**Hand-over note: two-colour pad printing machine**

The customer prints logos on caps, housings and small appliance parts. Each part now goes twice through a single-colour printer, and the second colour often lands off the first. They want one floor-standing pad printing machine that puts on both colours in one loading. We expect to sell 300 a year.

**Work**
- Images up to 40 mm across, on parts 20 to 180 mm high, nest included.
- 1,000 machine cycles an hour, with up to 750 N on the pad for textured parts.
- It must take their plates of 100 x 100 x 10 mm.
- Second colour within 0.1 mm of the first. Each plate adjusts by 2 mm every way and can be turned.
- The nest needs fine adjustment in both level directions.

**Operator and site**
- The operator stands and needs both hands for the parts. The printed face should lie 800 to 1,100 mm above the floor.
- Solvent inks, indoors. Colours change several times a shift, so everything inked must come out at the front with hand tools.
- At most 700 mm wide and 140 kg, because of a narrow aisle and a small goods lift.
- Air at 6 bar, of which they can spare 120 litres a minute (free air). One 230 V socket; all controls but the main switch must run on extra-low voltage.
- ISO 12100, IEC 60204-1 and ISO 4414 apply. After an emergency stop or a power cut no stroke may start, and the pads must lift by hand.

**Cost:** works cost under 4,500 euros.

**Our means:** machining, grinding, sheet and tube work, welding, painting and electrical assembly in house. Outside we have foundries, forges, extruders, plastics and rubber moulders, heat treaters, platers, circuit board makers and the usual catalogue suppliers.

**Design reasoning**

## Nine moves in 3.6 seconds

1,000 cycles an hour leave 3.6 s each. The pads go down and up three times (ink, first print, second print), and there are three transfers between. Nine moves get 0.4 s each, which suits air cylinders on the 6 bar supply.

The pad force sets the ram. A 40 mm bore gives 1,257 mm² x 0.6 MPa = 754 N, with nothing left for friction. I take 50 mm: 1,963 x 0.6 = 1,178 N. It uses more air, and every part in the load path must stand 1,178 N.

## Getting two pads to one spot

| Choice | Taken | Rejected, and why |
|---|---|---|
| Second colour | One ram; both pads shuttle 125 mm sideways | Two heads side by side: 2 x 230 + 2 x 197 mm of guards = 854 mm, over 700, and a second ram and guides to pay for |
| What moves sideways | Pads | The part: a driven slide under the full press force, carrying every nest |
| Print position | 62.5 mm left of the ram | On the ram's axis: the shuttle would need a third, middle stop |
| Inking | Open trays with doctor blades | Sealed cups: with 8 mm a side for wall and clearance, a ring round a 40 mm image is 56 mm outside, and parking it clear sweeps 48 + 56 = 104 mm; the plate has 100 |
| Body | Cast aluminium | Cast iron: about 10 litres of metal weigh 27 kg in aluminium and 72 kg in iron, which breaks the mass limit |

The cost aim also settles the transfer. One carriage brings the pads from plates to part and draws rollers and blades over the plates, so one cylinder does both jobs. Its 121 mm stroke puts the pads' axis 60 mm in front of the trays; a 76 mm pad clears them by 22 mm.

## Pressing beside the ram

The print offset tilts the beam. Two 20 mm guide rods run in double-length ball bushes, whose ball rows lie about 40 mm apart. At 750 N each row takes 750 x 62.5 / (2 x 40) = 586 N, or about 600 N with the pads' 13 mm forward offset, against 700 N, half the bush's catalogue rating. That rating stands for a limited travel, so the life has still to be worked out. At stall it is 940 N, which is too much: larger bushes or a regulator in the pressing line must cure it before release. Until then operators must set depth by the sensors and not drive the ram to a stall.

The carriage slides on two 20 mm shafts in dry lined bushes, which need no oil near the ink. The worst bending comes at pick-up, with the carriage back: 39 N·m on a 780 mm³ section, or 50 MPa.

The head overhangs the column. With 1,178 N at the print point, the two front M10 head screws take about 1.6 kN each on average, the left one more.

## Ink on the plates, and off again

Going forward, a brass roller floods each plate. Its rims hold it 0.2 mm off the etch. Going back, a spring-steel blade wipes. Both blades hang on one rocking bar, so they share the force equally, and each also rocks to lie flat. They lift 8 mm before the plates' rear edges.

For washing, a thumb screw frees each blade with its roller. With its two turning screws slackened, the tray's 10 mm spigot lifts out of its stage and the tray comes forward.

## Making the colours meet

Carriage and shuttle end against the hardened noses of shock absorbers, at least 2 mm before their pistons bottom, so the cylinders don't set the position. Under each tray two dovetail slides, with brass gibs to take out play, move the plate by M6 screws at 1 mm a turn. Two screws on a flat of the spigot turn it.

## A table for flat and tall parts

An M20 x 2.5 screw, fast in the knee, is raised by a bronze nut in the handwheel. Its lead angle is 2.5°, well below the friction angle, so it holds without a brake. The table travels 198 mm. Two crossed dovetail ways adjust it, and T-slots hold the nest.

## Stops and hands

A pedal leaves both hands free. Valves, sensors and the control board run on 24 V. The pad valve vents at rest, and a check valve in the lifting port keeps the pads up; they can still be pushed up by hand. The emergency stop also dumps the air supply.

The side guards are sheet steel, because solvent crazes acrylic, and a crazed guard can break and bare the moving pads. Guards that only covered the trays would stop 60 mm short of the print point, so these run 59 mm past it and end below the table at its lowest. Clips hold them at the top, and a stay from the bed keeps each from swinging in. The bed's front hand holes lie behind them, so they come off for carrying.

## Materials and processes at 300 a year

| Pieces | Material | Process | What it asks of the shape |
|---|---|---|---|
| Stand | S235 and DC01 steel | Laser, folding, sawn tube, welding, powder coat | Two gauges, 1.52 and 3.04 mm; inside radius of one thickness |
| Hood, panels, door | DC01 | Laser, folding, powder coat | 1.52 mm gauge only; clinched nuts and studs |
| Bed, column, head, knee, handwheel | A356 | Sand casting, then milling or turning | Draft of 1° or more, 3 mm stock on most machined seats |
| Carriage, beam, slides, trays, table | 6061-T6 | Milled, anodised | Rounded pocket corners |
| Shafts, guide rods | C45 | Hardened, ground, chromed | Lead-ins for the bushes |
| Plates | O1 tool steel | Hardened, ground | Grinding stock on both faces |
| Gibs, rollers | Brass | Sawn or turned | Dimples for the gib screws |
| Side guards | DC01 | Laser, folding, powder coat | 1.52 mm gauge; all four edges folded in, one shape for both sides |

Sand castings suit 300 a year: patterns are cheap beside die-casting tools, and the hollow body needs no welding.

## Bought in

Cylinders, valves, shock absorbers, rail, ball bushes, sensors, pedal, latch, levelling feet, power supply and silicone pads are catalogue parts. The pads come on tapped backings and are changed as they wear.

## Putting it together

1. Weld and coat the stand; fit feet and mats.
2. Build bed, column, valves and supply as one unit; bolt it down from inside the cabinet.
3. Fit slide plate, lifting screw, knee and table, then the register slides.
4. Build the head on the bench with carriage, beam, blade drive and pads; screw it on the column.
5. Fit hood and guards; pipe and wire; fit the door.
6. Put in trays and blades last, the way they come out for washing.

## Against the brief

Not yet drawn in the model that follows: the light curtain and the plates that close the gaps round the side guards, both of which hold up its release.

| Target | Verdict |
|---|---|
| Image 40 mm | Met: a 37.5 mm dome radius squeezed 8 mm rolls out 46 mm, and the sliders as drawn give 8 mm |
| Parts 20 to 180 mm high | Met: about 3 to 200 mm at full pad stroke |
| 1,000 cycles an hour | To be tested with the pads' lifting air at 3 bar; the carriage must average 0.3 m/s |
| 750 N | Force met: 1,178 N at 6 bar, before friction; the ball bushes' life under it is open |
| Plates 100 x 100 x 10 mm | Met with 6 mm corner radii, as drawn: the pocket is 101 x 101 mm. Its own 5 mm corners keep out square plates, so the customer must confirm theirs, or the pocket's corners be relieved |
| Register 0.1 mm | To be tested |
| Plate adjustment 2 mm | Met with the trays nearly square: 2.5 mm each if both move inwards, 2.6 mm outwards, 3.1 mm forwards and 4 mm back; turning uses up the gap between them. With both 2 mm inwards about 0.15° each is left, so the customer must say what turn they need |
| Nest adjustment | Met, but only 10 to 12 mm each way, so nests must be placed with care |
| Printed face 800 to 1,100 mm | Met: about 906 to 958 mm |
| Both hands free | Met by the pedal |
| Inked parts out at the front | Met: with the blades off, the trays lift 11 mm and pass 22 mm under the pads |
| Solvent inks, indoors | Not shown: the open trays give off vapour, so the risk assessment must settle extraction and sources of ignition |
| 700 mm wide | Met: 624 mm |
| 140 kg | To be weighed: about 130 kg as drawn, estimated, which leaves 10 kg for the light curtain and the plates round the guards |
| 120 litres a minute | To be tested: with 6 bar throughout, the cylinders would sweep 6.2 litres a cycle, or 104 a minute; with tubes and dead room I estimate 130, before drying air, which is too much. So a regulator in the pad cylinder's lifting port cuts that air to 3 bar: 1,762 mm² x 195 mm of lift x 3 bar less saves 1.0 litre a cycle, or 17 a minute, which leaves 113. Full pad stroke adds 12 mm of travel each way and 4 litres a minute, which makes 117. The lift may slow. Both figures rest on my estimate, so the use must be measured at full pad stroke. Drying air would get some 3 litres a minute, far too little for its 3 mm nozzle: it needs a fan instead, or more air from the customer |
| 230 V, extra-low-voltage controls | Met: 24 V at most |
| Standards, safe stop | **Missed** until the light curtain is in and the gaps round the side guards are closed; the rest, with the safe stop, is to be tested |
| 4,500 euros | Not costed; one ram, one carriage drive and catalogue cylinders serve it. The sum, with the light curtain, is due before release |

Weak spots, of which I accept all but the first and the last:
- The off-centre print loads the ball bushes close to their rating, and beyond it at stall.
- The knee has no gib; a side screw only takes up its play.
- The steel side guards block the side view.
- The front stays open for loading, so the risk assessment must judge the pedal and the pad force together. A light curtain there must cut the valves' coils when a hand reaches in; its distance follows from the measured stopping time, and it adds cost. A hand can also still get in under the side guards, behind them, and between them and the curtain. The plates that close these gaps have to be worked out with the curtain's distance.

design.py (build123d, millimetres) builds the pieces and their assembly, and ends with product, the parts list, where each made piece names the folder of its shop programs. Its other words: bodies: what moves as one, the first standing still; joins: how the copies of a body hold; joints: a tree, each at 0 in the pose drawn; stops: copies that meet at the end of a range; couples: gears, screws, belts and cables; followers: pushed along until they touch; cables: drawn only; order: each copy with the way it comes from, and how far; show: about six seconds of the product at work; bends: pressed aside as the other moves; carries: the load of its use; yearly: how many are made in a year; spec: the ratings, loads, sizes and flows of such a product. Part 1 of 5:

FILE: design.py
"""Two-colour pneumatic pad printer with open ink trays and a pad shuttle, on a cabinet."""
import re
from math import asin, atan2, cos, degrees, radians, sin, tan
from build123d import *

THIN, THICK = 1.52, 3.04  # the two sheet gauges; bends have an inside radius of one thickness
DRAFT, POCKET_DRAFT, STOCK = 1, 1.5, 3  # castings: draft in degrees, machining stock
PLAY, SPARE = 0.05, 0.5  # on a sliding face; over a face that doesn't bear
DOVE_H, DOVE_ANGLE = 8, 60  # all dovetail guides
GIB_L, GIB_W, GIB_Z, GIB_DIMPLE, GIB_SEAT = 90, 5, (0.3, 8.2), 5.5, 6
GIB_X, GIB_SCREW_L = (-32, 0, 32), 25  # the outer screws take up the play, the middle one locks

# Stand
FOOT_X, FOOT_D, FOOT_M, FOOT_H = 250, 95, 14, 148
BAR_Y, BAR_HALF, BAR_W, BAR_H, BAR_SLOPE = (-243, 460), 303, 64, 38, 18
BASE_Z, BASE_HALF, BASE_H, LIP_H = 124, 215, 76, 29
BASE_FRONT, BASE_KNEE, BASE_REAR = -262, -50, 505
SLOPE = degrees(atan2(BASE_H - LIP_H, BASE_KNEE - BASE_FRONT))
MAT_W, MAT_T, RIB_H, RIBS, MAT_EDGE = 105, 3, 1.5, 5, 4
CAB_Z, CAB_HALF, CAB_D, CAB_H = BASE_Z + BASE_H, 182, 485, 507
TUBE, TUBE_WALL, TUBE_R, SILL_H, FLANGE = 50.8, 1.9, 3.8, 63.5, 20
BAY_W, BAY_H, DOOR_GAP, PIVOT = CAB_D - 2 * TUBE, CAB_H - TUBE - SILL_H, 3.5, 10
DOOR_W, DOOR_H = BAY_W - 2 * DOOR_GAP, BAY_H - 2 * DOOR_GAP
LATCH_Y, LATCH_STUDS, CORD_HOLE = 106, 38, (95, 32)
POST_X, BACK_SCREW_Z = CAB_HALF - TUBE / 2, (80, CAB_H - 80)
BED_BOLTS, CORD_WAY = [(x, y) for x in (-112, 112) for y in (30, 458)], (100, 372)

# Body
BED_Z, BED_HALF, BED_Y, BED_H, WALL = CAB_Z + CAB_H + THICK, 178, (4, 481), 83, 9
PLATFORM_HALF, PLATFORM_REAR, PLATFORM_H = 100, 228, 140
NOTCH_Y, NOTCH_W, NOTCH_H, BOSS_Z, BLOW_PORT = (122, 372), 90, 34, 68, (28, 65)
COLUMN_Y, COLUMN_D, COLUMN_H, COLUMN_HALF, NECK_HALF, SHOULDER = 232, 246, 379, 137, 122, (197, 211)
FOOT_BOLTS = [(x, y) for x in (-100, 100) for y in (45, 180)]
HEAD_BOLTS = [(x, y) for x in (-78, 78) for y in (40, 210)]
COVER_SCREWS = [(s * (x - WALL / 2), z) for s in (-1, 1) for x, z in ((COLUMN_HALF, 35), (COLUMN_HALF, 170), (NECK_HALF, 345))]
HOSE_WAY, HOSE_D = (50, 130), 44
PANEL_Y, PANEL_Z, PANEL_W, PANEL_H = 129, (88, 302), 196, 132
PANEL_WINDOW, PANEL_SCREWS = (76, 46), [(u, v) for u in (-90, 90) for v in (-52, 52)]
SPINDLE, SPINDLE_D, SPINDLE_L, COLLAR_D, COLLAR_T, COLLAR_SEAT = (-81, 89), 19.05, 150, 34, 14, (19.5, 8)
HOOD_HALF, HOOD_FRONT, HOOD_H, CONSOLE_Z = 115, -183, 228, 60
HEAD_Z, HEAD_HALF, HEAD_Y, HEAD_H = BED_Z + BED_H + COLUMN_H, HOOD_HALF - THIN, (-157, 478), 76
HEAD_INSIDE, FLOOR_T, PAD_Z, OPENING = 104, 12, 16, (-121, 161)
HEAD_MID, SKIRT_SCREWS = sum(HEAD_Y) / 2, [(-285, 17), (18, 17), (285, 17), (-200, 68), (200, 68)]
WING_W, WING_H, WING_EDGE, WING_ROOT, WING_LEG = 197, 96, 25, 48, 25
GUARD_ROD, GUARD_ROD_D, CLIP_Y, CLIP_L, CLIP_T = (183, 80), 9.525, (-128, 212), 50, 14
GUARD_Y, GUARD_HALF, GUARD_Z = sum(CLIP_Y) / 2, 194, (-500, 71)  # from past the print point to the column, and down past the table at its lowest
STAY_AT, STAY_X, STAY_D = (200, 55), BED_HALF - 0.85, 15.875  # from the bed's drafted sides to the guards
CLIP_SCREWS = [(-12, 59), (12, 59)]
STOP_Z, STOP_SCREWS = 31, [(-25, 0), (25, 0)]
WINDOW, FACE_STUDS = (204, 146), [(x, z) for x in (-107, 107) for z in (-60, 60)]
DISPLAY_AT, KEYPAD_AT, START_AT = (-47, 10), (31, -2), (30, -44)
BOARD, BOARD_HOLES, STANDOFF = (170, 80), [(x, y) for x in (-79, -12, 79) for y in (-34, 34)], 20
END_SWITCHES = ("carriage front", "blade lift", "carriage back", "first colour", "second colour")
HEADERS = {"supply": (68, -30), "air": (56, -30), "valves": (33, -30), "pedal": (-2, -30), "print depth": (-28, -30), "pickup depth": (-44, -30), "top": (-60, -30),
           **{name: (10 * i - 68, 30) for i, name in enumerate(END_SWITCHES)}, "display": (4, 30), "keypad": (28, 30), "start": (48, 30)}
SERVICE_AT, SERVICE_WINDOW, SERVICE_LAP, SERVICE_SCREWS = (65, 159), (190, 47), (20, 12), [(y, z) for y in (-200, 200) for z in (-45, 45)]  # in the hood's left side
SLIDER_Y, SCALE_Z, SCALE, SLIDER_TRAVEL, SLIDER_SET, TONGUE = (-84, 67), 142, (45, 84), 26, -20, (8, 18)
SCALE_SCREWS, SENSOR_SCREWS, CARRIER_T = [(-18, -35), (18, 35)], [(-8, 0), (8, 0)], 8

# Carriage and pad drive
ROD_Y, SHAFT_Z, SHAFT_X, ROD_X, SHAFT_D, BUSH_D, BUSH_L, LEAD_IN = -50, 36, 81, 50, 20, 23, 25, (0.8, 3)
BALL_BUSH_D, BALL_BUSH_L, BALL_LAND, BALL_GROOVE, BALL_RECESS = 32, 80, 57.8, (30.5, 1.6), (44, 2.3)  # LM20LUU, between two circlips
FORWARD, CARRIAGE_STROKE, PAD_STROKE, BLADE_STROKE = 30, 125, 80, 10
OVERRUN = 2  # carriage and shuttle meet their stops this far before their pistons bottom
BACK, WIPE_END = CARRIAGE_STROKE - 2 * OVERRUN - FORWARD, 56  # the blades lift at WIPE_END, 8 before the plates' rear edges
CARRIAGE_HALF, CARRIAGE_H, CARRIAGE_Y, BRACKET_Y, BRACKET_T, BRACKET_HALF = 98, 60, (-35, 116), 92, 12, 30
END_GAP, BRIDGE_T, BRIDGE_BOLT, SOCKET, CYL_SINK = 8, 20, 60, 16, 37
BRIDGE_Y = (ROD_Y + CARRIAGE_Y[0] - FORWARD - END_GAP, ROD_Y + CARRIAGE_Y[1] + BACK + END_GAP)
# Shock absorbers, whose steel noses are the end stops: thread, pitch, length, stroke, rod
CARRIAGE_DAMPER, SHUTTLE_DAMPER = (14, 1.5, 67, 12, 4), (8, 1, 41, 6, 2.5)
DAMPER_AT, DAMPER_REACH, STRIKER, STRIKER_SCREWS = (84, 41), 44, (25, 15.875, 19.05), [(-7, 0), (7, 0)]
STRIKER_IN = DAMPER_REACH - END_GAP + STRIKER[1] / 2
STRIKER_AT = [(-DAMPER_AT[0], CARRIAGE_Y[0] + STRIKER_IN), (DAMPER_AT[0], CARRIAGE_Y[1] - STRIKER_IN)]
SHAFT_L, GUIDE_L, END_THREAD = BRIDGE_Y[1] - BRIDGE_Y[0] + 2 * SOCKET - 1, 185, 16
PAD_CYL, PAD_CYL_L, PAD_CYL_BOLTS = 65.5, 45 + PAD_STROKE, [(x, y) for x in (-23.25, 23.25) for y in (-23.25, 23.25)]  # ISO 21287, bore 50
# ISO 6432 cylinders: bore, stroke, caps, cap length, nose thread, nose length, rod, rod thread from and to, port
CARRIAGE_CYL = (25, CARRIAGE_STROKE, 30, 17, 22, 22, 10, 28, 50, 9.73)
BRACKET_SCREWS, TWIN_SCREWS = [(x, z) for x in (-21, 21) for z in (-17, 17)], [(-20, -95), (20, -115)]
FLAG_X, FLAG_Y, PRINT_TAB = 36.5, (-16, 14, 38), (27, 47)  # the flag passes 2 from the sensors' faces

# Shuttle beam and pads
BEAM_Z, BEAM_HALF, BEAM_Y, BEAM_H, BEAM_T, END_T = 1156, 224, (-39, 62), 82, 16, 10
END_SCREWS, FRONT_SCREWS, BEAM_STOP = [(y, -BEAM_T / 2) for y in (-26, 11.5, 49)], (-25, -58), (-24, -75)
COVER_NOTCH = (-177, 84, -42)
PITCH, PAD_Y = 125, -13
SHUTTLE_CYL = (16, PITCH + 5, 20, 12, 16, 17, 6, 22, 38, 5)
RAIL_Y, RAIL_X, RAIL_HOLES, RAIL_H, BLOCK_X, BLOCK_HOLES = 28, (-212, 112), range(-200, 101, 60), 28, 50, 13  # size 15 rail
STOP_X, BUTTON_H, LEAD_HOLE, RAIL_SINK = 188, 5, (80, -8), 7
PAD_BAR_X, PAD_BAR_Y, PAD_BAR_Z, PAD_BAR_T = (-86, STOP_X - BUTTON_H), (-36, 47), -83, 14
NOSE, LUG_T, LUG_SCREWS = (-22, -8, -56), 12, (-15, -1)
ROD_END = NOSE[0] - SHUTTLE_CYL[8] - OVERRUN
ROD_LUG = (ROD_END + 4, ROD_END + 12)
HOLDER_W, HOLDER_Y, SLIDE_H, HOLDER_H, PAD_NECK, STEM_D, STEM_L = 60, (-25, 35), 16, 24, 22, 12, 14
PAD_D, BACKING_T, PAD_H = 76, 7, 48
KEY_NECK, KEY_LIP, KEY_T = 50, 56, 2  # a low undercut keys the solid pad to its backing
STEM_M, STEM_STUD, STEM_RELIEF = 8, 9, (6.2, 2)  # the stem is kept when a pad is changed
STEM_AF, STEM_FLAT_L = 10, 6  # two flats for a spanner

# Inking
REGISTER_Y, REGISTER_HALF, REGISTER_T, REGISTER_MID = (-33, 118), 121, 10, 45
STAGE_W, LOWER_H, UPPER_H, X_NECK, Y_NECK, KEEP_T, KEEP_RISE, KEEP_SCREW = 110, 26, 34, 50, 40, 6, 22, 12
REGISTER_SCREWS, SIDE_KNOB_Y, STAGE_LOCK_Y = [(x, y) for x in (-70, 70) for y in (REGISTER_MID, 100)], 60, 71
TRAY_W, TRAY_Y, TRAY_H, TRAY_WALL, TRAY_RAKE = 120, (-33, 228), 25, 4, 20
SPIGOT_D, SPIGOT_FLATS, SPIGOT_H, TURN_ARM = 80, 56, 10, 22
PLATE, PLATE_T, PLATE_Y, PLATE_Z, PLATE_SCREW = 100, 10, ROD_Y + PAD_Y + BACK, 9, 32
LAND_Z, WELL_Z, RAMP_Y, RAMP_RUN, WELL_R, PRY_NOTCH = 18.5, 5, 82, 38, 5, (20, 12, 22)  # ink stands 6 deep in the well, below the plate's screws
BLADE_Y, BLADE_W, BLADE_T, BLADE_H, BLADE_LEAN, BLADE_BEVEL = 14, 98, 0.3, 40, 20, 30
BLADE_LIFT = BLADE_STROKE - 1.5  # the plates stop the blades short of the stroke's end, so that the regulator sets their force
CLAMP_T, CLAMP_Z, CLAMP_SCREWS = 6.35, (8, 42), [(-21, 29), (21, 29)]
HANGER_W, HANGER_Y, HANGER_Z, BLADE_BAR, BLADE_BAR_Z = 56, (24, 34, 44), (42, 62, 101), (184, 16, 38), 69
HANGER_SCREWS, TWIN_BOLTS = [(-16, 80), (16, 93)], (-18, 18)
PIN_D, BLADE_PIN_Z, BAR_PIN_Z, YOKE_Y, YOKE_Z, BACK_LOW = 8, 52, 88, (0, 34), (76, 117.5), 18  # the bar and each blade rock on a pin
ROLLER_D, ROLLER_L, ROLLER_RIM, ROLLER_BORE, INK_FILM = 10.4, 84, 6, 5.3, 0.2
ARM_PIVOT, ARM_L, ARM_D, ARM_R, ARM_SLANT, ARM_THREAD, END_PLAY = (70, 16), 62, 5, 7.5, 17, 8, 0.3

# Table
SLIDE_Z, SLIDE_HALF, SLIDE_T, SLIDE_WEB, SLIDE_LIP = 520, 85, 33, 65, 16
SLIDE_BOLTS, SLIDE_FOOT = [(x, z) for x in (-46, 46) for z in (215, 305)], [(-46, 58), (46, 58)]
SLIDE_HOLES = [(x, z + 16) for x, z in SLIDE_FOOT]
LIFT_Y, LIFT_M, LIFT_PITCH, LIFT_L = -102, 20, 2.5, 330
SUPPORT_H, SUPPORT_HALF, SUPPORT_T, SUPPORT_R, SUPPORT_BOLTS = 26, 75, 12, 28, [(-50, 13), (50, 13)]
TIE_BOLTS = [(-14, 18), (14, 18)]  # take the support's moment from behind
THRUST, THRUST_Z, HUB_BORE, HUB_D, HUB_H, WHEEL_D, RIM = (30, 47, 11), 18, 36, 54, 27, 132, (13, 18)  # bearing 51106
TABLE_Y, KNEE_Z, KNEE_HALF, KNEE_FRONT, KNEE_NOSE, KNEE_H, KNEE_BOSS = -118, 825, 105, -59, 30, 72, 52
KNEE_FACE, KNEE_REAR = -SLIDE_T - TABLE_Y - PLAY, -SLIDE_LIP - TABLE_Y + PLAY
KEEPER_SCREWS, KEEPER_T, KNEE_LOCK_Z, JAM_D, JAM_H = [(95, -14), (95, -58)], 9.53, -37, 54, 23
SADDLE_HALF, SADDLE_Y, SADDLE_H, SADDLE_NECK, TABLE_NECK = 104, 47, 28, 56, 32
NUT_Y, NUT_D, NUT_SLOT, Y_SCREW_Z, X_SCREW_Z, SPINDLE_LOCK_X = -30, 14, (-49, -13), -22, 19, 66
SADDLE_LOCK, LOCK_SLOT, KNEE_WALL, SADDLE_NOTCH = (-52, -15), (8, 33), 11, 84
TABLE_HALF, TABLE_D, TABLE_H, TABLE_STOP, TABLE_SCREWS = 126, 116, 25, (-120.25, 35), [(-34, 17), (34, 17)]
SLOT_Y, SLOT, SLOT_HEAD, SLOT_LIP, SLOT_DEEP = 17, 8, 14.5, 5, 12  # T-slots for nuts to DIN 508, size 8
# Feed screws: thread, length, journal, clip groove, knob diameter and length
Y_SCREW, X_SCREW, REGISTER_SCREW = (8, 45, END_T, 6, 28, 25), (8, 82, END_T, 6, 28, 25), (6, 26, KEEP_T, 4, 20, 16)
CLIP_GAP, CLIP_W = 0.1, 0.8  # grooves for E-clips to DIN 6799

THREAD = {3: 0.5, 4: 0.7, 5: 0.8, 6: 1, 8: 1.25, 10: 1.5, 14: 2, 20: 2.5}
CLEAR = {3: 3.4, 4: 4.5, 5: 5.5, 6: 6.6, 8: 9, 10: 11, 14: 15}
SINK = {4: 8, 5: 10, 6: 11, 8: 15, 10: 22}
WAY = {s + a: Vector(*[int(s + "1") * (a == b) for b in "XYZ"]) for s in "+-" for a in "XYZ"}
ADD, CUT = Mode.ADD, Mode.SUBTRACT
UP, DOWN = (Align.CENTER, Align.CENTER, Align.MIN), (Align.CENTER, Align.CENTER, Align.MAX)


# ---- Features; each adds to the part that is being built
def pm(half, mid=0):
    return (mid - half, mid + half)


def grid(us, vs):
    return [(u, v) for u in us for v in vs]


def spots(face, level, points, frame=Location()):
    """Places on the face that looks along `face`; points give the other two coordinates."""
    k = "XYZ".index(face[1])
    across = (0, 1, 0) if k == 0 else (1, 0, 0)
    return [frame * Plane((*p[:k], level, *p[k:]), across, WAY[face]).location for p in points]


def sketch_plane(axis, level):
    return {"X": Plane.YZ.offset(level), "Y": Plane.XZ.offset(-level), "Z": Plane.XY.offset(level)}[axis]


def block(x, y, z, r=0, mode=ADD):
    prism("Z", [(x[0], y[0], r), (x[1], y[0], r), (x[1], y[1], r), (x[0], y[1], r)], z, mode)


def outline(points, plane):
    """A polygon; a third number at a corner rounds it."""
    with BuildSketch(plane) as sketch:
        Polygon(*[p[:2] for p in points], align=None)
        for u, v, r in [p for p in points if p[2:] and p[2]]:
            fillet(sketch.vertices().sort_by_distance((u, v))[0], r)
    return sketch.sketch


def prism(axis, points, span, mode=ADD):
    extrude(outline(points, sketch_plane(axis, min(span))), abs(span[1] - span[0]), dir=WAY["+" + axis], mode=mode)


def drafted(way, level, points, height, draft=DRAFT, end_r=0, mode=ADD):
    """A cast boss or pocket that narrows along `way`."""
    frame, = spots(way, level, [(0, 0)])
    points = [(u, -v, *r) for u, v, *r in points[::-1]] if way == "-Z" else points
    lump = Solid.extrude_taper(outline(points, Plane.XY).face(), (0, 0, height), draft)
    add(frame * (lump.fillet(end_r, lump.faces().sort_by(Axis.Z)[-1].edges()) if end_r else lump), mode=mode)


def blended(part, r=2.5):
    """Fillets the inside corners of a casting."""
    def inside(edge):
        normals = [face.normal_at(edge @ 0.5) for face in part.faces() if edge in face.edges()]
        return normals[0].dot(normals[-1]) < 0.8 and part.is_inside(edge @ 0.5 + (normals[0] - normals[-1]).normalized() * 0.2)
    return part.fillet(r, part.edges().filter_by(inside))


def box(u, v, r=0):
    return [(u[0], v[0], r), (u[1], v[0], r), (u[1], v[1], r), (u[0], v[1], r)]


def mirrored(half):
    return half + [(-p[0], *p[1:]) for p in reversed(half)]


def rounds(places, d, length, mode=ADD):
    """Cylinders that rise from the places, or sink into them if the length is negative."""
    with Locations(*places):
        Cylinder(d / 2, abs(length), align=UP if length > 0 else DOWN, mode=mode)


def cones(places, d, length):
    with Locations(*places):
        Cone(d / 2, d / 2 - length * tan(radians(POCKET_DRAFT)), length, align=UP)


def slots(places, width, length, depth, angle=0):
    with BuildSketch(*places) as sketch:
        SlotOverall(length, width, rotation=angle)
    extrude(sketch.sketch, -depth, mode=CUT)


def turned(points, mode=ADD):
    revolve(outline(points, Plane.XZ), Axis.Z, mode=mode)


def holes(places, d, depth):
    rounds(places, d, -depth, CUT)


def sunk(places, m, depth, sink):
    holes(places, CLEAR[m], depth)
    holes(places, SINK[m], sink)


def tapped(places, m, depth):
    """Blind threads with the tap drill's run-on."""
    holes(places, m, depth)
    holes(places, round(m - THREAD[m] + 0.01, 1), depth + 3 * THREAD[m])


def bent(axis, points, t, span):
    """Folded sheet: points follow the outside faces anticlockwise."""
    normals = [Vector(a[1] - b[1], b[0] - a[0]).normalized() for a, b in zip(points, points[1:])]
    inner = [Vector(p) + (m + n) * t / (1 + m.dot(n)) for p, m, n in zip(points, normals[:1] + normals, normals + normals[-1:])]
    radius = [0] + [t] * (len(points) - 2) + [0]
    prism(axis, [(*p, 2 * r) for p, r in zip(points, radius)] + [(p.X, p.Y, r) for p, r in zip(inner, radius)][::-1], span)


def dovetail(axis, mid, base, neck, span, up=1, mode=ADD, gib=0):
    """A tongue, or with mode=CUT its groove, which is wider on the side of a gib."""
    high, half = (DOVE_H, neck / 2) if mode == ADD else (DOVE_H + SPARE, neck / 2 + PLAY)
    half, mid = half + abs(gib) * (GIB_W + SPARE) / 2, mid + gib * (GIB_W + SPARE) / 2
    wide = half + high / tan(radians(DOVE_ANGLE))
    prism(axis, [(mid - half, base), (mid + half, base), (mid + wide, base + up * high), (mid - wide, base + up * high)], span, mode)


def gib_holes(gib, wall, along=GIB_X):
    """For the screws of a gib, from a face that lies `wall` beyond the tongue's root."""
    places = spots("+Y", wall, grid(along, [LOCK_Z]), gib)
    holes(places, 5, wall - GIB_W)
    holes(places, CLEAR[5], wall - GIB_SEAT - GIB_SCREW_L)


def flank(neck, m):
    """Where the tip of a lock screw meets a tongue, from the tongue's middle."""
    return neck / 2 + (LOCK_Z + 0.39 * m) / tan(radians(DOVE_ANGLE))


LOCK_Z, ORIGIN = 4.5, [Location()]


# ---- Stand
def make_cross_bar():
    end, top, mitre = BAR_HALF - THICK, BAR_HALF - BAR_SLOPE - THICK * sin(radians(45)), BAR_SLOPE + THICK * tan(radians(22.5))
    with BuildPart() as p:
        bent("X", [(BAR_W / 2, -BAR_H), (BAR_W / 2, 0), (-BAR_W / 2, 0), (-BAR_W / 2, -BAR_H)], THICK, pm(top))
        for y in (-BAR_W / 2, BAR_W / 2 - THICK):
            prism("Y", mirrored([(end, -BAR_H), (end, -mitre, THICK), (end - mitre + 2 * THICK, -2 * THICK)]), (y, y + THICK))
        holes(spots("+Z", 0, grid(pm(FOOT_X), [0])), CLEAR[FOOT_M], THICK)
    return p.part


def make_bar_cap():
    with BuildPart() as p:
        bent("Y", [(0, -BAR_H), (0, -BAR_SLOPE), (-BAR_SLOPE, 0)], THICK, pm(BAR_W / 2))
    return p.part


BASE_SIDE = [(BASE_REAR, 0), (BASE_REAR, BASE_H), (BASE_KNEE, BASE_H), (BASE_FRONT, LIP_H), (BASE_FRONT, 0)]


def make_deck():
    with BuildPart() as p:
        bent("X", BASE_SIDE, THICK, pm(BASE_HALF - THICK))
    return p.part


def make_cheek():
    with BuildPart() as p:
        prism("X", [(*c, 2 * THICK * bool(c[1])) for c in BASE_SIDE], pm(THICK / 2))
    return p.part

def make_deck_web():  # carries the cabinet's front across to the cheeks
    with BuildPart() as p:
        prism("Y", mirrored([(BASE_HALF - THICK, 0), (BASE_HALF - THICK, BASE_H - THICK)]), (0, THICK))
    return p.part


def make_mat():  # two lengths of ribbed profile lie edge to edge
    step = MAT_W / RIBS
    ribs = [(MAT_W - step * i - u, MAT_T + v) for i in range(RIBS) for u, v in ((0, 0), (2, 0), (3, RIB_H), (step - 3, RIB_H), (step - 2, 0))]
    with BuildPart() as p:
        prism("X", [(0, 0), (MAT_W, 0), *[c for i, c in enumerate(ribs) if i % 5 or not i], (0, MAT_T)], pm(BASE_HALF - MAT_EDGE))
    return p.part


def tube(axis, high, length):
    prism(axis, box(pm(TUBE / 2), pm(high / 2), TUBE_R), (0, length))
    prism(axis, box(pm(TUBE / 2 - TUBE_WALL), pm(high / 2 - TUBE_WALL), TUBE_R - TUBE_WALL), (0, length), CUT)


def make_post():
    with BuildPart() as p:
        tube("Z", TUBE, CAB_H)
        holes(spots("+Y", TUBE / 2, [(0, SILL_H / 2), (0, CAB_H - TUBE / 2)]), 6, TUBE_WALL)  # vents the welded tubes
    return p.part


def make_rear_post():
    with BuildPart() as p:
        add(make_post())
        holes(spots("-Y", -TUBE / 2, grid([0], BACK_SCREW_Z)), 3.4, TUBE_WALL)
    return p.part

def make_rail(high=TUBE, face="-Z"):
    with BuildPart() as p:
        tube("Y", high, BAY_W)
        holes(spots(face, WAY[face].Z * high / 2, [(TUBE / 2 - PIVOT, BAY_W - DOOR_GAP - PIVOT)]), 5.2, TUBE_WALL)  # door pivot
    return p.part


def make_sill():
    return make_rail(SILL_H, "+Z")


def skin(width, height):
    bent("Z", [(-width / 2, FLANGE), (-width / 2, 0), (width / 2, 0), (width / 2, FLANGE)], THIN, (0, height))


def flatted(d, across, z):
    with BuildSketch(Plane.XY.offset(z[0])) as sketch:
        Circle(d / 2)
        Rectangle(d, across, mode=Mode.INTERSECT)
    return extrude(sketch.sketch, z[1] - z[0], mode=Mode.PRIVATE)


def make_front_skin():
    with BuildPart() as p:
        skin(2 * (CAB_HALF - TUBE), CAB_H)
        add(spots("-Y", 0, [CORD_HOLE])[0] * flatted(10, 9, (-THIN, 0)), mode=CUT)  # for the strain relief
        holes(spots("-Y", 0, SLIDE_FOOT, Pos(0, 0, SLIDE_Z - CAB_Z)), 8.7, THIN)
    return p.part


def make_back_panel():
    with BuildPart() as p:
        prism("Y", box(pm(POST_X + 12), (2, CAB_H - 2), 3), (0, THIN))
        holes(spots("+Y", THIN, grid(pm(POST_X), BACK_SCREW_Z)), CLEAR[4], THIN)
    return p.part


def make_side_skin():
    with BuildPart() as p:
        skin(BAY_W, BAY_H)
    return p.part


def make_cabinet_top():
    with BuildPart() as p:
        block(pm(CAB_HALF), (0, CAB_D), (0, THICK), TUBE_R)
        holes(spots("+Z", THICK, BED_BOLTS), CLEAR[10], THICK)
        holes(spots("+Z", THICK, [CORD_WAY]), 14, THICK)
    return p.part


DOOR_PIVOT, LATCH_AT = (-PIVOT, DOOR_W / 2 - PIVOT), LATCH_Y - CAB_D / 2


def make_door():
    w, h, land = DOOR_W / 2, DOOR_H / 2, 2 * THIN
    with BuildPart() as p:
        bent("Z", [(-FLANGE, -w), (0, -w), (0, w), (-FLANGE, w)], THIN, pm(h - land))
        bent("Y", [(-FLANGE, -h), (0, -h), (0, h), (-FLANGE, h)], THIN, pm(w - land))
        holes(spots("+Z", h, [DOOR_PIVOT]), 6.4, DOOR_H)
        prism("X", box(pm(11, LATCH_AT), pm(30), 1), (-THIN, 0), CUT)
        holes(spots("+X", 0, grid([LATCH_AT], pm(LATCH_STUDS))), CLEAR[4], THIN)
    return p.part


def make_strike():
    with BuildPart() as p:
        block((-THICK, 0), (0, FLANGE), pm(40))
    return p.part


# ---- Body: each casting as poured, then as machined
def cast_bed(cored=True):
    front, rear, inside = BED_Y[0], BED_Y[1], BED_Y[0] + 13
    with BuildPart() as p:
        drafted("+Z", -STOCK, box(pm(BED_HALF), BED_Y, 8), BED_H + STOCK - 1, end_r=3)
        drafted("+Z", -STOCK, box(pm(PLATFORM_HALF), (front, PLATFORM_REAR), 8), PLATFORM_H + 2 * STOCK)
        drafted("+Z", -STOCK, box(pm(SLIDE_WEB + 4), (-5, 14), 5), PLATFORM_H + 2 * STOCK)
        drafted("+Z", BED_H - 2, box(pm(COLUMN_HALF - 4), (COLUMN_Y + 6, rear - 8), 8), STOCK + 2)
        if not cored:
            return p.part
        drafted("+Z", -STOCK, box(pm(BED_HALF - WALL), (inside, rear - WALL), 8), BED_H + STOCK - 1 - WALL, POCKET_DRAFT, 4, CUT)
        drafted("+Z", -STOCK, box(pm(PLATFORM_HALF - WALL), (inside, PLATFORM_REAR - WALL), 10), PLATFORM_H + STOCK - 12, POCKET_DRAFT, 4, CUT)
        for x, y in BED_BOLTS:
            drafted("-Z", BED_H - WALL, box(pm(15, x), (front + 4, y + 15) if y < COLUMN_Y else (y - 15, rear - 4), 6), BED_H - WALL + STOCK)
        cones(spots("-Z", BED_H - WALL, FOOT_BOLTS, Pos(0, COLUMN_Y)), 32, BED_H - WALL - BOSS_Z + 2)
        for y in NOTCH_Y:  # hand holes for lifting
            prism("X", [(y + u, *c) for u, *c in mirrored([(NOTCH_W / 2, -STOCK), (NOTCH_W / 2 - 2, NOTCH_H, 5)])], pm(BED_HALF), CUT)
    return p.part


def make_bed():
    with BuildPart() as p:
        add(cast_bed())
        block(pm(BED_HALF), (0, BED_Y[1]), (-STOCK, 0), mode=CUT)
        block(pm(BED_HALF), (-10, 0), (-STOCK, PLATFORM_H + STOCK), mode=CUT)
        block(pm(BED_HALF), (0, PLATFORM_REAR), (PLATFORM_H, PLATFORM_H + STOCK), mode=CUT)
        block(pm(BED_HALF), (COLUMN_Y, BED_Y[1]), (BED_H, BED_H + STOCK), mode=CUT)
        tapped(spots("-Z", 0, BED_BOLTS), 10, 22)
        sunk(spots("-Z", BOSS_Z - 3, FOOT_BOLTS, Pos(0, COLUMN_Y)), 10, 20, 3)
        holes(spots("+Z", BED_H, [HOSE_WAY], Pos(0, COLUMN_Y)), HOSE_D, 15)
        holes(spots("+Z", PLATFORM_H, REGISTER_SCREWS), 6, 14)
        holes(spots("-Y", 0, SLIDE_BOLTS, Pos(0, 0, SLIDE_Z - BED_Z)), 8, 24)
        holes(spots("+X", BED_HALF, [BLOW_PORT]), 10, 14)
        for face in ("+X", "-X"):
            holes(spots(face, WAY[face].X * BED_HALF, [STAY_AT]), 8, 14)
    return p.part


def column_side(half, z):
    """The frame of the column's drafted right face."""
    return Pos(half, COLUMN_D, z) * Rot(0, 0, -DRAFT) * Pos(0, PANEL_Y - COLUMN_D)


SIDES = [column_side(COLUMN_HALF, PANEL_Z[0]), column_side(NECK_HALF, PANEL_Z[1])]
COLUMN_EARTH, = spots("-X", 0, [(-40, 150)], Pos(-COLUMN_HALF, COLUMN_D) * Rot(0, 0, DRAFT))


def column_outline(inset, low, high, r):
    return mirrored([(COLUMN_HALF - inset, low, r), (COLUMN_HALF - inset, SHOULDER[0] - inset / 2, r),
                     (NECK_HALF - inset, SHOULDER[1] - inset / 2, r), (NECK_HALF - inset, high, r)])


def cast_column(cored=True):
    with BuildPart() as p:
        drafted("-Y", COLUMN_D, column_outline(0, -2 * STOCK, COLUMN_H + 40, 8), COLUMN_D, end_r=3)
        for x in pm(NECK_HALF - 13):  # gussets under the head
            drafted("-Y", 5, box(pm(6, x), (COLUMN_H - 48, COLUMN_H + 10), 2), 31)
        prism("X", [(0, COLUMN_H - 49), (-30, COLUMN_H - 49), (-30, COLUMN_H - 8)], pm(NECK_HALF), CUT)
        if cored:  # a cover core leaves the top flat, to stand on while the foot is milled
            block(pm(COLUMN_HALF), (-30, COLUMN_D), (COLUMN_H + STOCK, COLUMN_H + 40), mode=CUT)
            drafted("-Y", COLUMN_D, column_outline(WALL, 11, COLUMN_H - 11, 14), COLUMN_D - WALL - 1, POCKET_DRAFT, 4, CUT)
            for z in PANEL_Z:
                prism("X", box(pm(PANEL_WINDOW[0], PANEL_Y), pm(PANEL_WINDOW[1], z), 10), (NECK_HALF - 20, COLUMN_HALF), CUT)
    return p.part


def make_column():
    with BuildPart() as p:
        add(cast_column())
        block(pm(COLUMN_HALF), (-30, COLUMN_D), (0, COLUMN_H), mode=Mode.INTERSECT)
        holes(spots("-Z", 0, FOOT_BOLTS) + spots("+Z", COLUMN_H, HEAD_BOLTS), 10, 20)
        holes(spots("-Z", 0, [HOSE_WAY]) + spots("+Z", COLUMN_H, [HOSE_WAY]), HOSE_D, 20)
        tapped(spots("+Y", COLUMN_D, COVER_SCREWS), 4, 10)
        for side in SIDES:
            holes(spots("+X", 0, PANEL_SCREWS, side), 4, 13)
        holes(spots("+X", 0, [SPINDLE], SIDES[0]), 8, 14)
        holes([COLUMN_EARTH], 4, 13)
    return p.part


BRIDGE_BOLTS = grid(pm(BRIDGE_BOLT), (BRIDGE_Y[0] - BRIDGE_T / 2, BRIDGE_Y[1] + BRIDGE_T / 2))


def skirt_spots(half, frame=Location()):
    return [c for turn in (0, 180) for c in spots("+X", half, SKIRT_SCREWS, frame * Pos(0, HEAD_MID) * Rot(0, 0, turn))]


def cast_head():
    front, rear = HEAD_Y
    with BuildPart() as p:
        drafted("+Z", -STOCK, box(pm(HOOD_HALF + STOCK), (front - STOCK, rear + STOCK), 5), HEAD_H + STOCK)
        drafted("-Z", HEAD_H, box(pm(HEAD_INSIDE), (front + WALL, rear - WALL), 8), HEAD_H - FLOOR_T, POCKET_DRAFT, 4, CUT)
        drafted("-Z", HEAD_H, box(pm(HEAD_INSIDE), (OPENING[0] - 2, OPENING[1] + 2), 8), HEAD_H + STOCK, POCKET_DRAFT, mode=CUT)
        for x, y in BRIDGE_BOLTS:
            drafted("+Z", FLOOR_T - 1, box(pm(20, x), pm(6, y), 4), PAD_Z + STOCK - FLOOR_T + 1)
        cones(spots("+Z", FLOOR_T - 1, HEAD_BOLTS, Pos(0, COLUMN_Y)), 28, PAD_Z + STOCK - FLOOR_T + 1)
    return blended(p.part)


def make_head():
    with BuildPart() as p:
        add(cast_head())
        block(pm(HOOD_HALF), HEAD_Y, (0, HEAD_H), 2, Mode.INTERSECT)
        for side in (-1, 1):  # the hood sits in these rebates
            block((side * HEAD_HALF, side * HOOD_HALF), HEAD_Y, (CONSOLE_Z - SPARE, HEAD_H), mode=CUT)
        rounds(spots("+Z", PAD_Z, HEAD_BOLTS, Pos(0, COLUMN_Y)), 30, STOCK, CUT)
        for x, y in BRIDGE_BOLTS:
            block(pm(21, x), pm(7, y), (PAD_Z, PAD_Z + STOCK), mode=CUT)
        holes(spots("+Z", PAD_Z, BRIDGE_BOLTS), 8, PAD_Z)
        holes(spots("+Z", PAD_Z, HEAD_BOLTS, Pos(0, COLUMN_Y)), CLEAR[10], PAD_Z)
        holes(spots("+Z", FLOOR_T, [HOSE_WAY], Pos(0, COLUMN_Y)), HOSE_D, FLOOR_T)
        holes(skirt_spots(HOOD_HALF), 5, 14)
        holes(spots("-Y", HEAD_Y[0], [(0, STOP_Z)]), 31, 13)
        holes(spots("-Y", HEAD_Y[0], STOP_SCREWS, Pos(0, 0, STOP_Z)), 3, 13)
    return p.part


# ---- Covers and panels
SUPPLY_AT, VALVES_AT, INLET_AT, EARTH_AT = (-45, 80), (-5, 290), (60, 60), (60, 115)
FILTER_AT, DUMP_AT, SILENCER_AT = (-92, 185), (-10, 185), (50, 346)
SUPPLY_SCREWS, VALVE_SCREWS, FILTER_SCREWS, INLET_SCREWS = grid(pm(37), pm(31)), grid(pm(60), [0]), grid(pm(14), [0]), grid(pm(20), [0])
AIR_WAYS, LOUVRES = [(48, 185), (-96, 335), (-96, 310), (60, 230)], grid([92], range(132, 190, 11))
REAR_THROTTLES = grid((-55, -30, -5), [348])  # shuttle both ways, and drying air


def on_cover(face, level, at, points=((0, 0),), frame=Location()):
    return spots(face, level, [(at[0] + u, at[1] + v) for u, v in points], frame)


def make_rear_cover():
    with BuildPart() as p:
        prism("Y", column_outline(SPARE, 1, COLUMN_H - 1, 4), (0, THIN))
        for at, points, d in ((SUPPLY_AT, SUPPLY_SCREWS, 3.4), (INLET_AT, INLET_SCREWS, 3.4), (VALVES_AT, VALVE_SCREWS, 4.5),
                              (FILTER_AT, FILTER_SCREWS, 4.5), (DUMP_AT, FILTER_SCREWS, 4.5), ((0, 0), COVER_SCREWS + [EARTH_AT], 4.5),
                              ((0, 0), AIR_WAYS, 14), ((0, 0), REAR_THROTTLES, 10.3), ((0, 0), [SILENCER_AT], 16.3)):
            holes(on_cover("+Y", THIN, at, points), d, THIN)
        prism("Y", box(pm(13.75, INLET_AT[0]), pm(10, INLET_AT[1]), 1), (0, THIN), CUT)  # IEC 60320 C14
        for x, z in LOUVRES:
            prism("Y", box(pm(30, x), pm(2, z), 1.5), (0, THIN), CUT)
    return p.part


REGULATOR_AT, THROTTLES = (-48, 20), grid((-20, 5, 30, 55), [-26])
SWITCH_AT, SOCKET_AT, FUSE_AT = (-58, 2), (-4, 0), (40, 6)
BOND_AT = (62, 32)  # earth stud


def side_panel(cutouts):
    prism("X", box(pm(PANEL_W / 2), pm(PANEL_H / 2), 2), (0, THIN))
    for points, d in [(PANEL_SCREWS + [BOND_AT], CLEAR[4])] + cutouts:
        holes(spots("+X", THIN, points), d, THIN)


def make_air_panel():
    with BuildPart() as p:
        side_panel([([REGULATOR_AT], 36.4), (THROTTLES, 10.3)])
    return p.part


def make_power_panel():
    with BuildPart() as p:
        side_panel([([SWITCH_AT, SOCKET_AT, FUSE_AT], 16.3)])
    return p.part


def make_spindle():  # carries a roll of tape for cleaning the pads
    with BuildPart() as p:
        rounds(ORIGIN, SPINDLE_D, SPINDLE_L)
        tapped(spots("-Z", 0, [(0, 0)]) + spots("+Z", SPINDLE_L, [(0, 0)]), 8, 18)
    return p.part


def make_collar():
    with BuildPart() as p:
        rounds(ORIGIN, COLLAR_D, COLLAR_T)
        chamfer(p.edges().filter_by(GeomType.CIRCLE), 1)
        holes(spots("+Z", COLLAR_T, [(0, 0)]), CLEAR[8], COLLAR_T)
        holes(spots("+Z", COLLAR_T, [(0, 0)]), *COLLAR_SEAT)
    return p.part


def make_hood():
    with BuildPart() as p:
        bent("Y", mirrored([(HOOD_HALF, CONSOLE_Z), (HOOD_HALF, HOOD_H)]), THIN, (HOOD_FRONT, HEAD_Y[1]))
        holes(skirt_spots(HOOD_HALF), CLEAR[5], THIN)
        for y in SLIDER_Y:
            tongue_slot(SLIDER_TRAVEL, 1, Pos(HEAD_HALF, y, SCALE_Z))
            holes(spots("+X", HOOD_HALF, SCALE_SCREWS, Pos(0, y, SCALE_Z)), CLEAR[3], THIN)
        prism("X", box(*map(pm, SERVICE_WINDOW, SERVICE_AT), 8), (-HOOD_HALF, -HEAD_HALF), CUT)
        holes(on_cover("-X", -HOOD_HALF, SERVICE_AT, SERVICE_SCREWS), 5.4, THIN)
    return p.part


def make_service_cover():  # gives access to the flag, the sensors and the fittings
    with BuildPart() as p:
        prism("X", box(*[pm(half + lap) for half, lap in zip(SERVICE_WINDOW, SERVICE_LAP)], 5), (-THIN, 0))
        holes(spots("+X", 0, SERVICE_SCREWS), CLEAR[4], THIN)
    return p.part


def make_hood_back():
    with BuildPart() as p:
        prism("Y", mirrored([(HEAD_HALF, HEAD_H + 1), (HEAD_HALF, HOOD_H - THIN, THIN)]), (-THIN, 0))
    return p.part


FACE_Z = (CONSOLE_Z + HOOD_H) / 2


def make_console():
    low, high = CONSOLE_Z - FACE_Z, HOOD_H - THIN - FACE_Z
    with BuildPart() as p:
        bent("X", [(0, high - THIN), (0, low), (HEAD_Y[0] - HOOD_FRONT - SPARE, low)], THIN, pm(HEAD_HALF))
        prism("Y", mirrored([(HEAD_HALF, 0), (HEAD_HALF, high, THIN)]), (0, THIN))
        prism("Y", box(pm(WINDOW[0] / 2), pm(WINDOW[1] / 2), 2), (0, THIN), CUT)
        holes(spots("-Y", 0, FACE_STUDS), 3, THIN)
    return p.part


def make_control_panel():
    with BuildPart() as p:
        prism("Y", box(pm(HEAD_HALF - 1), pm(WINDOW[1] / 2 + 6), 2), (0, THIN))
        holes(spots("-Y", 0, FACE_STUDS), CLEAR[3], THIN)
        holes(spots("-Y", 0, BOARD_HOLES), 4.2, THIN)
        for (x, z), w, h in ((DISPLAY_AT, 23, 11), (KEYPAD_AT, 11, 3), (START_AT, 6, 3)):
            prism("Y", box(pm(w, x), pm(h, z), 0.5), (0, THIN), CUT)
    return p.part


def make_board():
    with BuildPart() as p:
        block(pm(BOARD[0] / 2), pm(BOARD[1] / 2), (0, 1.6))
        holes(spots("+Z", 1.6, BOARD_HOLES), 3.2, 1.6)
    return p.part


def make_stop_plate():
    with BuildPart() as p:
        prism("Y", box(pm(31), pm(23), 2), (-THIN, 0))
        holes(spots("+Y", 0, [(0, 0)]), 22.3, THIN)
        holes(spots("+Y", 0, STOP_SCREWS), CLEAR[3], THIN)
    return p.part


WING_HALF = (HEAD_Y[1] - HEAD_Y[0]) / 2


def make_wing():
    land, corner = 2 * THICK, (0, WING_H - 3 * THICK)
    with BuildPart() as p:
        bent("Y", [(WING_W, WING_H - WING_EDGE), (WING_W, WING_H), (0, WING_H), (0, 0)], THICK, pm(WING_HALF - land))
        bent("X", [(WING_HALF, 0), (WING_HALF, WING_H), (-WING_HALF, WING_H), (-WING_HALF, 0)], THICK, (land, WING_W - land))
        block((0, THICK), pm(WING_HALF), corner)
        for y in (-WING_HALF, WING_HALF - THICK):  # the arms taper outward from legs that bear on the back wall under a load
            block((THICK + SPARE, land), (y, y + THICK), corner)
            prism("Y", [(WING_LEG, 0), (WING_W, 0), (WING_W, WING_H - WING_EDGE), (WING_LEG, WING_H - WING_ROOT)], (y, y + THICK), CUT)
        holes(spots("-X", 0, SKIRT_SCREWS), CLEAR[5], THICK)
        holes(spots("+Y", WING_HALF, [GUARD_ROD]), CLEAR[5], 2 * WING_HALF)
    return p.part


def make_guard_rod():
    half = WING_HALF - THICK
    with BuildPart() as p:
        rounds(spots("+Z", -half, [(0, 0)]), GUARD_ROD_D, 2 * half)
        tapped(spots("-Z", -half, [(0, 0)]) + spots("+Z", half, [(0, 0)]), 5, 12)
    return p.part


def make_guard_clip():
    with BuildPart() as p:
        block(pm(CLIP_T / 2), pm(CLIP_L / 2), (50, GUARD_ROD[1] + 8))
        holes(spots("+Y", CLIP_L / 2, [(0, GUARD_ROD[1])]), 9.7, CLIP_L)
        holes(spots("+X", CLIP_T / 2, CLIP_SCREWS), 4, CLIP_T)
        holes(spots("-Z", 50, [(0, 0)]), 4, GUARD_ROD[1] - 50)
    return p.part


def make_guard():  # turned round, it fits the other side
    (low, high), land = GUARD_Z, 2 * THIN
    with BuildPart() as p:
        bent("Z", [(-FLANGE, -GUARD_HALF), (0, -GUARD_HALF), (0, GUARD_HALF), (-FLANGE, GUARD_HALF)], THIN, (low + land, high - land))
        bent("Y", [(-FLANGE, low), (0, low), (0, high), (-FLANGE, high)], THIN, pm(GUARD_HALF - land))
        for y in CLIP_Y:
            holes(spots("+X", 0, CLIP_SCREWS, Pos(0, y - GUARD_Y)), CLEAR[4], THIN)
        holes(spots("+X", 0, grid(pm(STAY_AT[0] - GUARD_Y), [BED_Z + STAY_AT[1] - HEAD_Z])), CLEAR[8], THIN)
    return p.part


def make_guard_stay():  # keeps the guard from swinging about its rod
    length = GUARD_FACE - THIN - STAY_X
    with BuildPart() as p:
        rounds(ORIGIN, STAY_D, length)
        tapped(spots("-Z", 0, [(0, 0)]) + spots("+Z", length, [(0, 0)]), 8, 18)
    return p.part


def tongue_slot(travel, spare, frame=Location()):
    with BuildSketch(Plane.YZ) as slot:
        SlotOverall(TONGUE[1] + 2 * travel + spare, TONGUE[0] + 0.3 + spare, rotation=90)
    extrude(frame * slot.sketch, THICK, mode=CUT)


TICK_Y, TICKS = 12, [(z, 8 if z % 10 == 0 else 4) for z in range(-25, 26, 5)]


def make_scale():
    with BuildPart() as p:
        prism("X", box(pm(SCALE[0] / 2), pm(SCALE[1] / 2), 2), (0, THICK))
        tongue_slot(SLIDER_TRAVEL, 0)
        holes(spots("+X", THICK, SCALE_SCREWS), 3, THICK)
        for z, length in TICKS:
            block((THICK - 0.3, THICK), (-TICK_Y - length, -TICK_Y), pm(0.1, z), mode=CUT)
    return p.part

def make_pointer():
    with BuildPart() as p:
        prism("X", box(pm(12), pm(15), 4), (0, THICK))
        tongue_slot(0.15, 0)
    return p.part


def make_carrier():
    with BuildPart() as p:
        prism("X", box(pm(13), pm(12)), (-CARRIER_T, 0))
        with BuildSketch(Plane.YZ):
            SlotOverall(TONGUE[1], TONGUE[0], rotation=90)
        extrude(amount=6.5)
        holes(spots("+X", 6.5, [(0, 0)]), 5, CARRIER_T + 6.5)
        holes(spots("+X", 0, SENSOR_SCREWS), 3, CARRIER_T)
    return p.part


# ---- Carriage and pad drive
def bridge():
    high, side, (x, z) = SHAFT_Z - PAD_Z, CARRIAGE_HALF - 1, DAMPER_AT
    prism("Y", [(-side, -high), (side, -high), (side, z + 12, 5), (x - 12, z + 12, 5), (x - 12, high, 5), (-side, high)], (0, BRIDGE_T))
    holes(spots("-Y", 0, grid(pm(SHAFT_X), [0])), SHAFT_D, SOCKET)
    holes(spots("-Y", 0, [DAMPER_AT]), CARRIAGE_DAMPER[0], BRIDGE_T)
    holes(spots("+Z", high, grid(pm(BRIDGE_BOLT), [BRIDGE_T / 2])), CLEAR[8], 2 * high)
    holes(spots("-Z", -high, grid(pm(SHAFT_X), [SOCKET / 2])), 6, high)


def make_front_bridge():
    with BuildPart() as p:
        bridge()
        prism("Y", mirrored([(18, PAD_Z - SHAFT_Z), (18, 12, 8)]), (0, BRIDGE_T), CUT)  # room for the emergency stop
    return p.part


def make_rear_bridge():
    with BuildPart() as p:
        bridge()
        holes(spots("-Y", 0, [(0, 0)]), CARRIAGE_CYL[4], BRIDGE_T)
    return p.part

def make_shaft():
    r, (drop, run) = (SHAFT_D - PLAY) / 2, LEAD_IN
    with BuildPart() as p:
        turned([(0, 0), (r - drop, 0), (r, run), (r, SHAFT_L - run), (r - drop, SHAFT_L), (0, SHAFT_L)])
    return p.part


def make_guide_rod():
    r, (drop, run) = (SHAFT_D - 0.03) / 2, LEAD_IN
    with BuildPart() as p:
        turned([(0, 0), (r, 0), (r, GUIDE_L - run), (r - drop, GUIDE_L), (0, GUIDE_L)])
        tapped(spots("-Z", 0, [(0, 0)]) + spots("+Z", GUIDE_L, [(0, 0)]), 8, END_THREAD)
    return p.part


def make_carriage():
    half, (front, rear) = CARRIAGE_H / 2, CARRIAGE_Y
    with BuildPart() as p:
        prism("Z", mirrored([(CARRIAGE_HALF, front), (CARRIAGE_HALF, rear), (BRACKET_HALF + 9, rear), (BRACKET_HALF + 9, BRACKET_Y, 8.5)]), pm(half))
        block(pm(60), (40, 70), pm(half), 10, CUT)
        holes(spots("-Y", front, grid(pm(SHAFT_X), [0])), BUSH_D, rear - front)
        holes(spots("+Z", half, grid(pm(ROD_X), [0])), BALL_BUSH_D, CARRIAGE_H)
        holes(spots("+Z", half, grid(pm(ROD_X), [0])), *BALL_RECESS)
        holes(spots("+Z", half, [(0, 0)]), 20, CARRIAGE_H)
        sunk(spots("-Z", -half, PAD_CYL_BOLTS), 8, CARRIAGE_H, CYL_SINK)
        tapped(spots("+Y", BRACKET_Y, BRACKET_SCREWS), 6, 15)
        for place in STRIKER_AT:
            tapped(spots("+Z", half, STRIKER_SCREWS, Pos(*place)), 5, 13)
    return p.part


def make_striker():
    with BuildPart() as p:
        Box(*STRIKER)
        holes(spots("+Z", STRIKER[2] / 2, STRIKER_SCREWS), CLEAR[5], STRIKER[2])
    return p.part


PUSH_D, PUSH_L, PUSH_STUD, PUSH_RELIEF = 15.875, HEAD_Z + SHAFT_Z + CARRIAGE_H / 2 - 8 - BEAM_Z, 14, (7.8, 3)


def make_push_rod():
    neck, start, tip = PUSH_RELIEF[0] / 2, PUSH_L + PUSH_RELIEF[1], PUSH_L + PUSH_STUD
    with BuildPart() as p:
        turned([(0, 0), (PUSH_D / 2, 0), (PUSH_D / 2, PUSH_L), (neck, PUSH_L), (neck, start), (5, start), (5, tip - 1), (4, tip), (0, tip)])
        tapped(spots("-Z", 0, [(0, 0)]), 8, END_THREAD)
    return p.part


def make_flag():  # its upright trips the pickup sensor at 3 to 55 of stroke, its raised tab the print sensor at 28 to 80
    front, step, rear = FLAG_Y
    with BuildPart() as p:
        bent("Y", [(-12, 0), (FLAG_X, 0), (FLAG_X, PRINT_TAB[1])], THICK, (step, rear))
        block((FLAG_X - THICK, FLAG_X), (front, step), PRINT_TAB)
        block(pm(12), (-12, step), (0, THICK))
        slots(spots("+Z", THICK, [(0, 0)]), CLEAR[8], 12, THICK)  # sets the gap
    return p.part


def make_blade_bracket():
    with BuildPart() as p:
        block(pm(BRACKET_HALF), (0, BRACKET_T), (-130, CARRIAGE_H / 2 - 4))
        holes(spots("+Y", BRACKET_T, BRACKET_SCREWS), CLEAR[6], BRACKET_T)
        holes(spots("+Y", BRACKET_T, [(0, 0)]), CARRIAGE_CYL[6], BRACKET_T)
        holes(spots("+Y", BRACKET_T, TWIN_SCREWS), CLEAR[5], BRACKET_T)
    return p.part


# ---- Shuttle beam and pads
BEAM_IN, RAIL_SCREWS, LUG_BOLTS = BEAM_HALF - END_T, grid(RAIL_HOLES, [RAIL_Y]), grid([NOSE[0] - LUG_T / 2], LUG_SCREWS)
BLOCK_SCREWS = [c for x in pm(BLOCK_X) for c in grid(pm(BLOCK_HOLES, x), pm(BLOCK_HOLES, RAIL_Y))]
ROD_BOLTS, COVER_BOLTS = grid((-ROD_X, 0, ROD_X), [0]), grid(pm(BEAM_HALF - END_T / 2), FRONT_SCREWS)
BUTTONS = spots("-X", PITCH - PAD_BAR_X[1], [BEAM_STOP]) + spots("+X", PAD_BAR_X[1], [BEAM_STOP])


def make_beam():
    with BuildPart() as p:
        block(pm(BEAM_IN), BEAM_Y, (-BEAM_T, 0))
        sunk(spots("-Z", -BEAM_T, ROD_BOLTS), 8, BEAM_T, 9)
        sunk(spots("+Z", 0, RAIL_SCREWS), 5, BEAM_T, RAIL_SINK)
        holes(spots("+Z", 0, LUG_BOLTS), CLEAR[5], BEAM_T)
        holes(spots("+Z", 0, [LEAD_HOLE]), CLEAR[8], BEAM_T)
        tapped(spots("+X", BEAM_IN, END_SCREWS) + spots("-X", -BEAM_IN, END_SCREWS), 5, 12)
    return p.part


def make_beam_end():
    with BuildPart() as p:
        block(pm(END_T / 2), BEAM_Y, (-BEAM_H, 0))
        holes(spots("+X", END_T / 2, END_SCREWS), CLEAR[5], END_T)
        holes(spots("+X", END_T / 2, [BEAM_STOP]), SHUTTLE_DAMPER[0], END_T)
        tapped(spots("-Y", BEAM_Y[0], grid([0], FRONT_SCREWS)), 4, 10)
    return p.part


def make_beam_cover():
    left, right, top = COVER_NOTCH
    with BuildPart() as p:
        prism("Y", [(-BEAM_HALF, 0, 1), (-BEAM_HALF, -BEAM_H, 1), (left, -BEAM_H, 1), (left, top, 5), (right, top, 5), (right, -BEAM_H, 1),
                    (BEAM_HALF, -BEAM_H, 1), (BEAM_HALF, 0, 1)], (-THIN, 0))
        holes(spots("+Y", 0, COVER_BOLTS), CLEAR[4], THIN)
    return p.part


def make_pad_bar():
    top, (_, y, z), web, (front, rear), left = -BEAM_T - RAIL_H, NOSE, RAIL_Y - 19, PAD_BAR_Y, PAD_BAR_X[0]
    with BuildPart() as p:
        block(PAD_BAR_X, (front, rear), (PAD_BAR_Z, PAD_BAR_Z + PAD_BAR_T))
        prism("Z", [(left, web), (ROD_LUG[0], web, 7), (ROD_LUG[0], y - 10), (ROD_LUG[1], y - 10), (ROD_LUG[1], web, 7), (-left, web), (-left, rear), (left, rear)], (PAD_BAR_Z, top))
        dovetail("X", PAD_Y, PAD_BAR_Z, PAD_NECK, (left, 100), -1)
        sunk(spots("-Z", PAD_BAR_Z, BLOCK_SCREWS), 4, top - PAD_BAR_Z, 18)
        holes(spots("-X", ROD_LUG[0], [(y, z)]), CLEAR[SHUTTLE_CYL[6]], ROD_LUG[1] - ROD_LUG[0])
        holes(BUTTONS, 4, 9)
        rounds(BUTTONS[:1], SHUTTLE_DAMPER[0] + 1, PITCH, CUT)  # the left shock absorber reaches into the bar
    return p.part


def make_cylinder_lug():
    with BuildPart() as p:
        block((NOSE[0] - LUG_T, NOSE[0]), pm(13, NOSE[1]), (NOSE[2] - 11, -BEAM_T))
        holes(spots("+X", NOSE[0], [NOSE[1:]]), SHUTTLE_CYL[4], LUG_T)
        tapped(spots("+Z", -BEAM_T, LUG_BOLTS), 5, 12)
    return p.part


def make_holder_slide():
    with BuildPart() as p:
        block(pm(HOLDER_W / 2), HOLDER_Y, (-SLIDE_H, 0))
        dovetail("X", 0, 0, PAD_NECK, pm(HOLDER_W / 2), -1, CUT)
        dovetail("Y", 0, -SLIDE_H, PAD_NECK, HOLDER_Y, -1)
        holes(spots("-Y", HOLDER_Y[0], [(0, -LOCK_Z)]), 4, -HOLDER_Y[0])
    return p.part
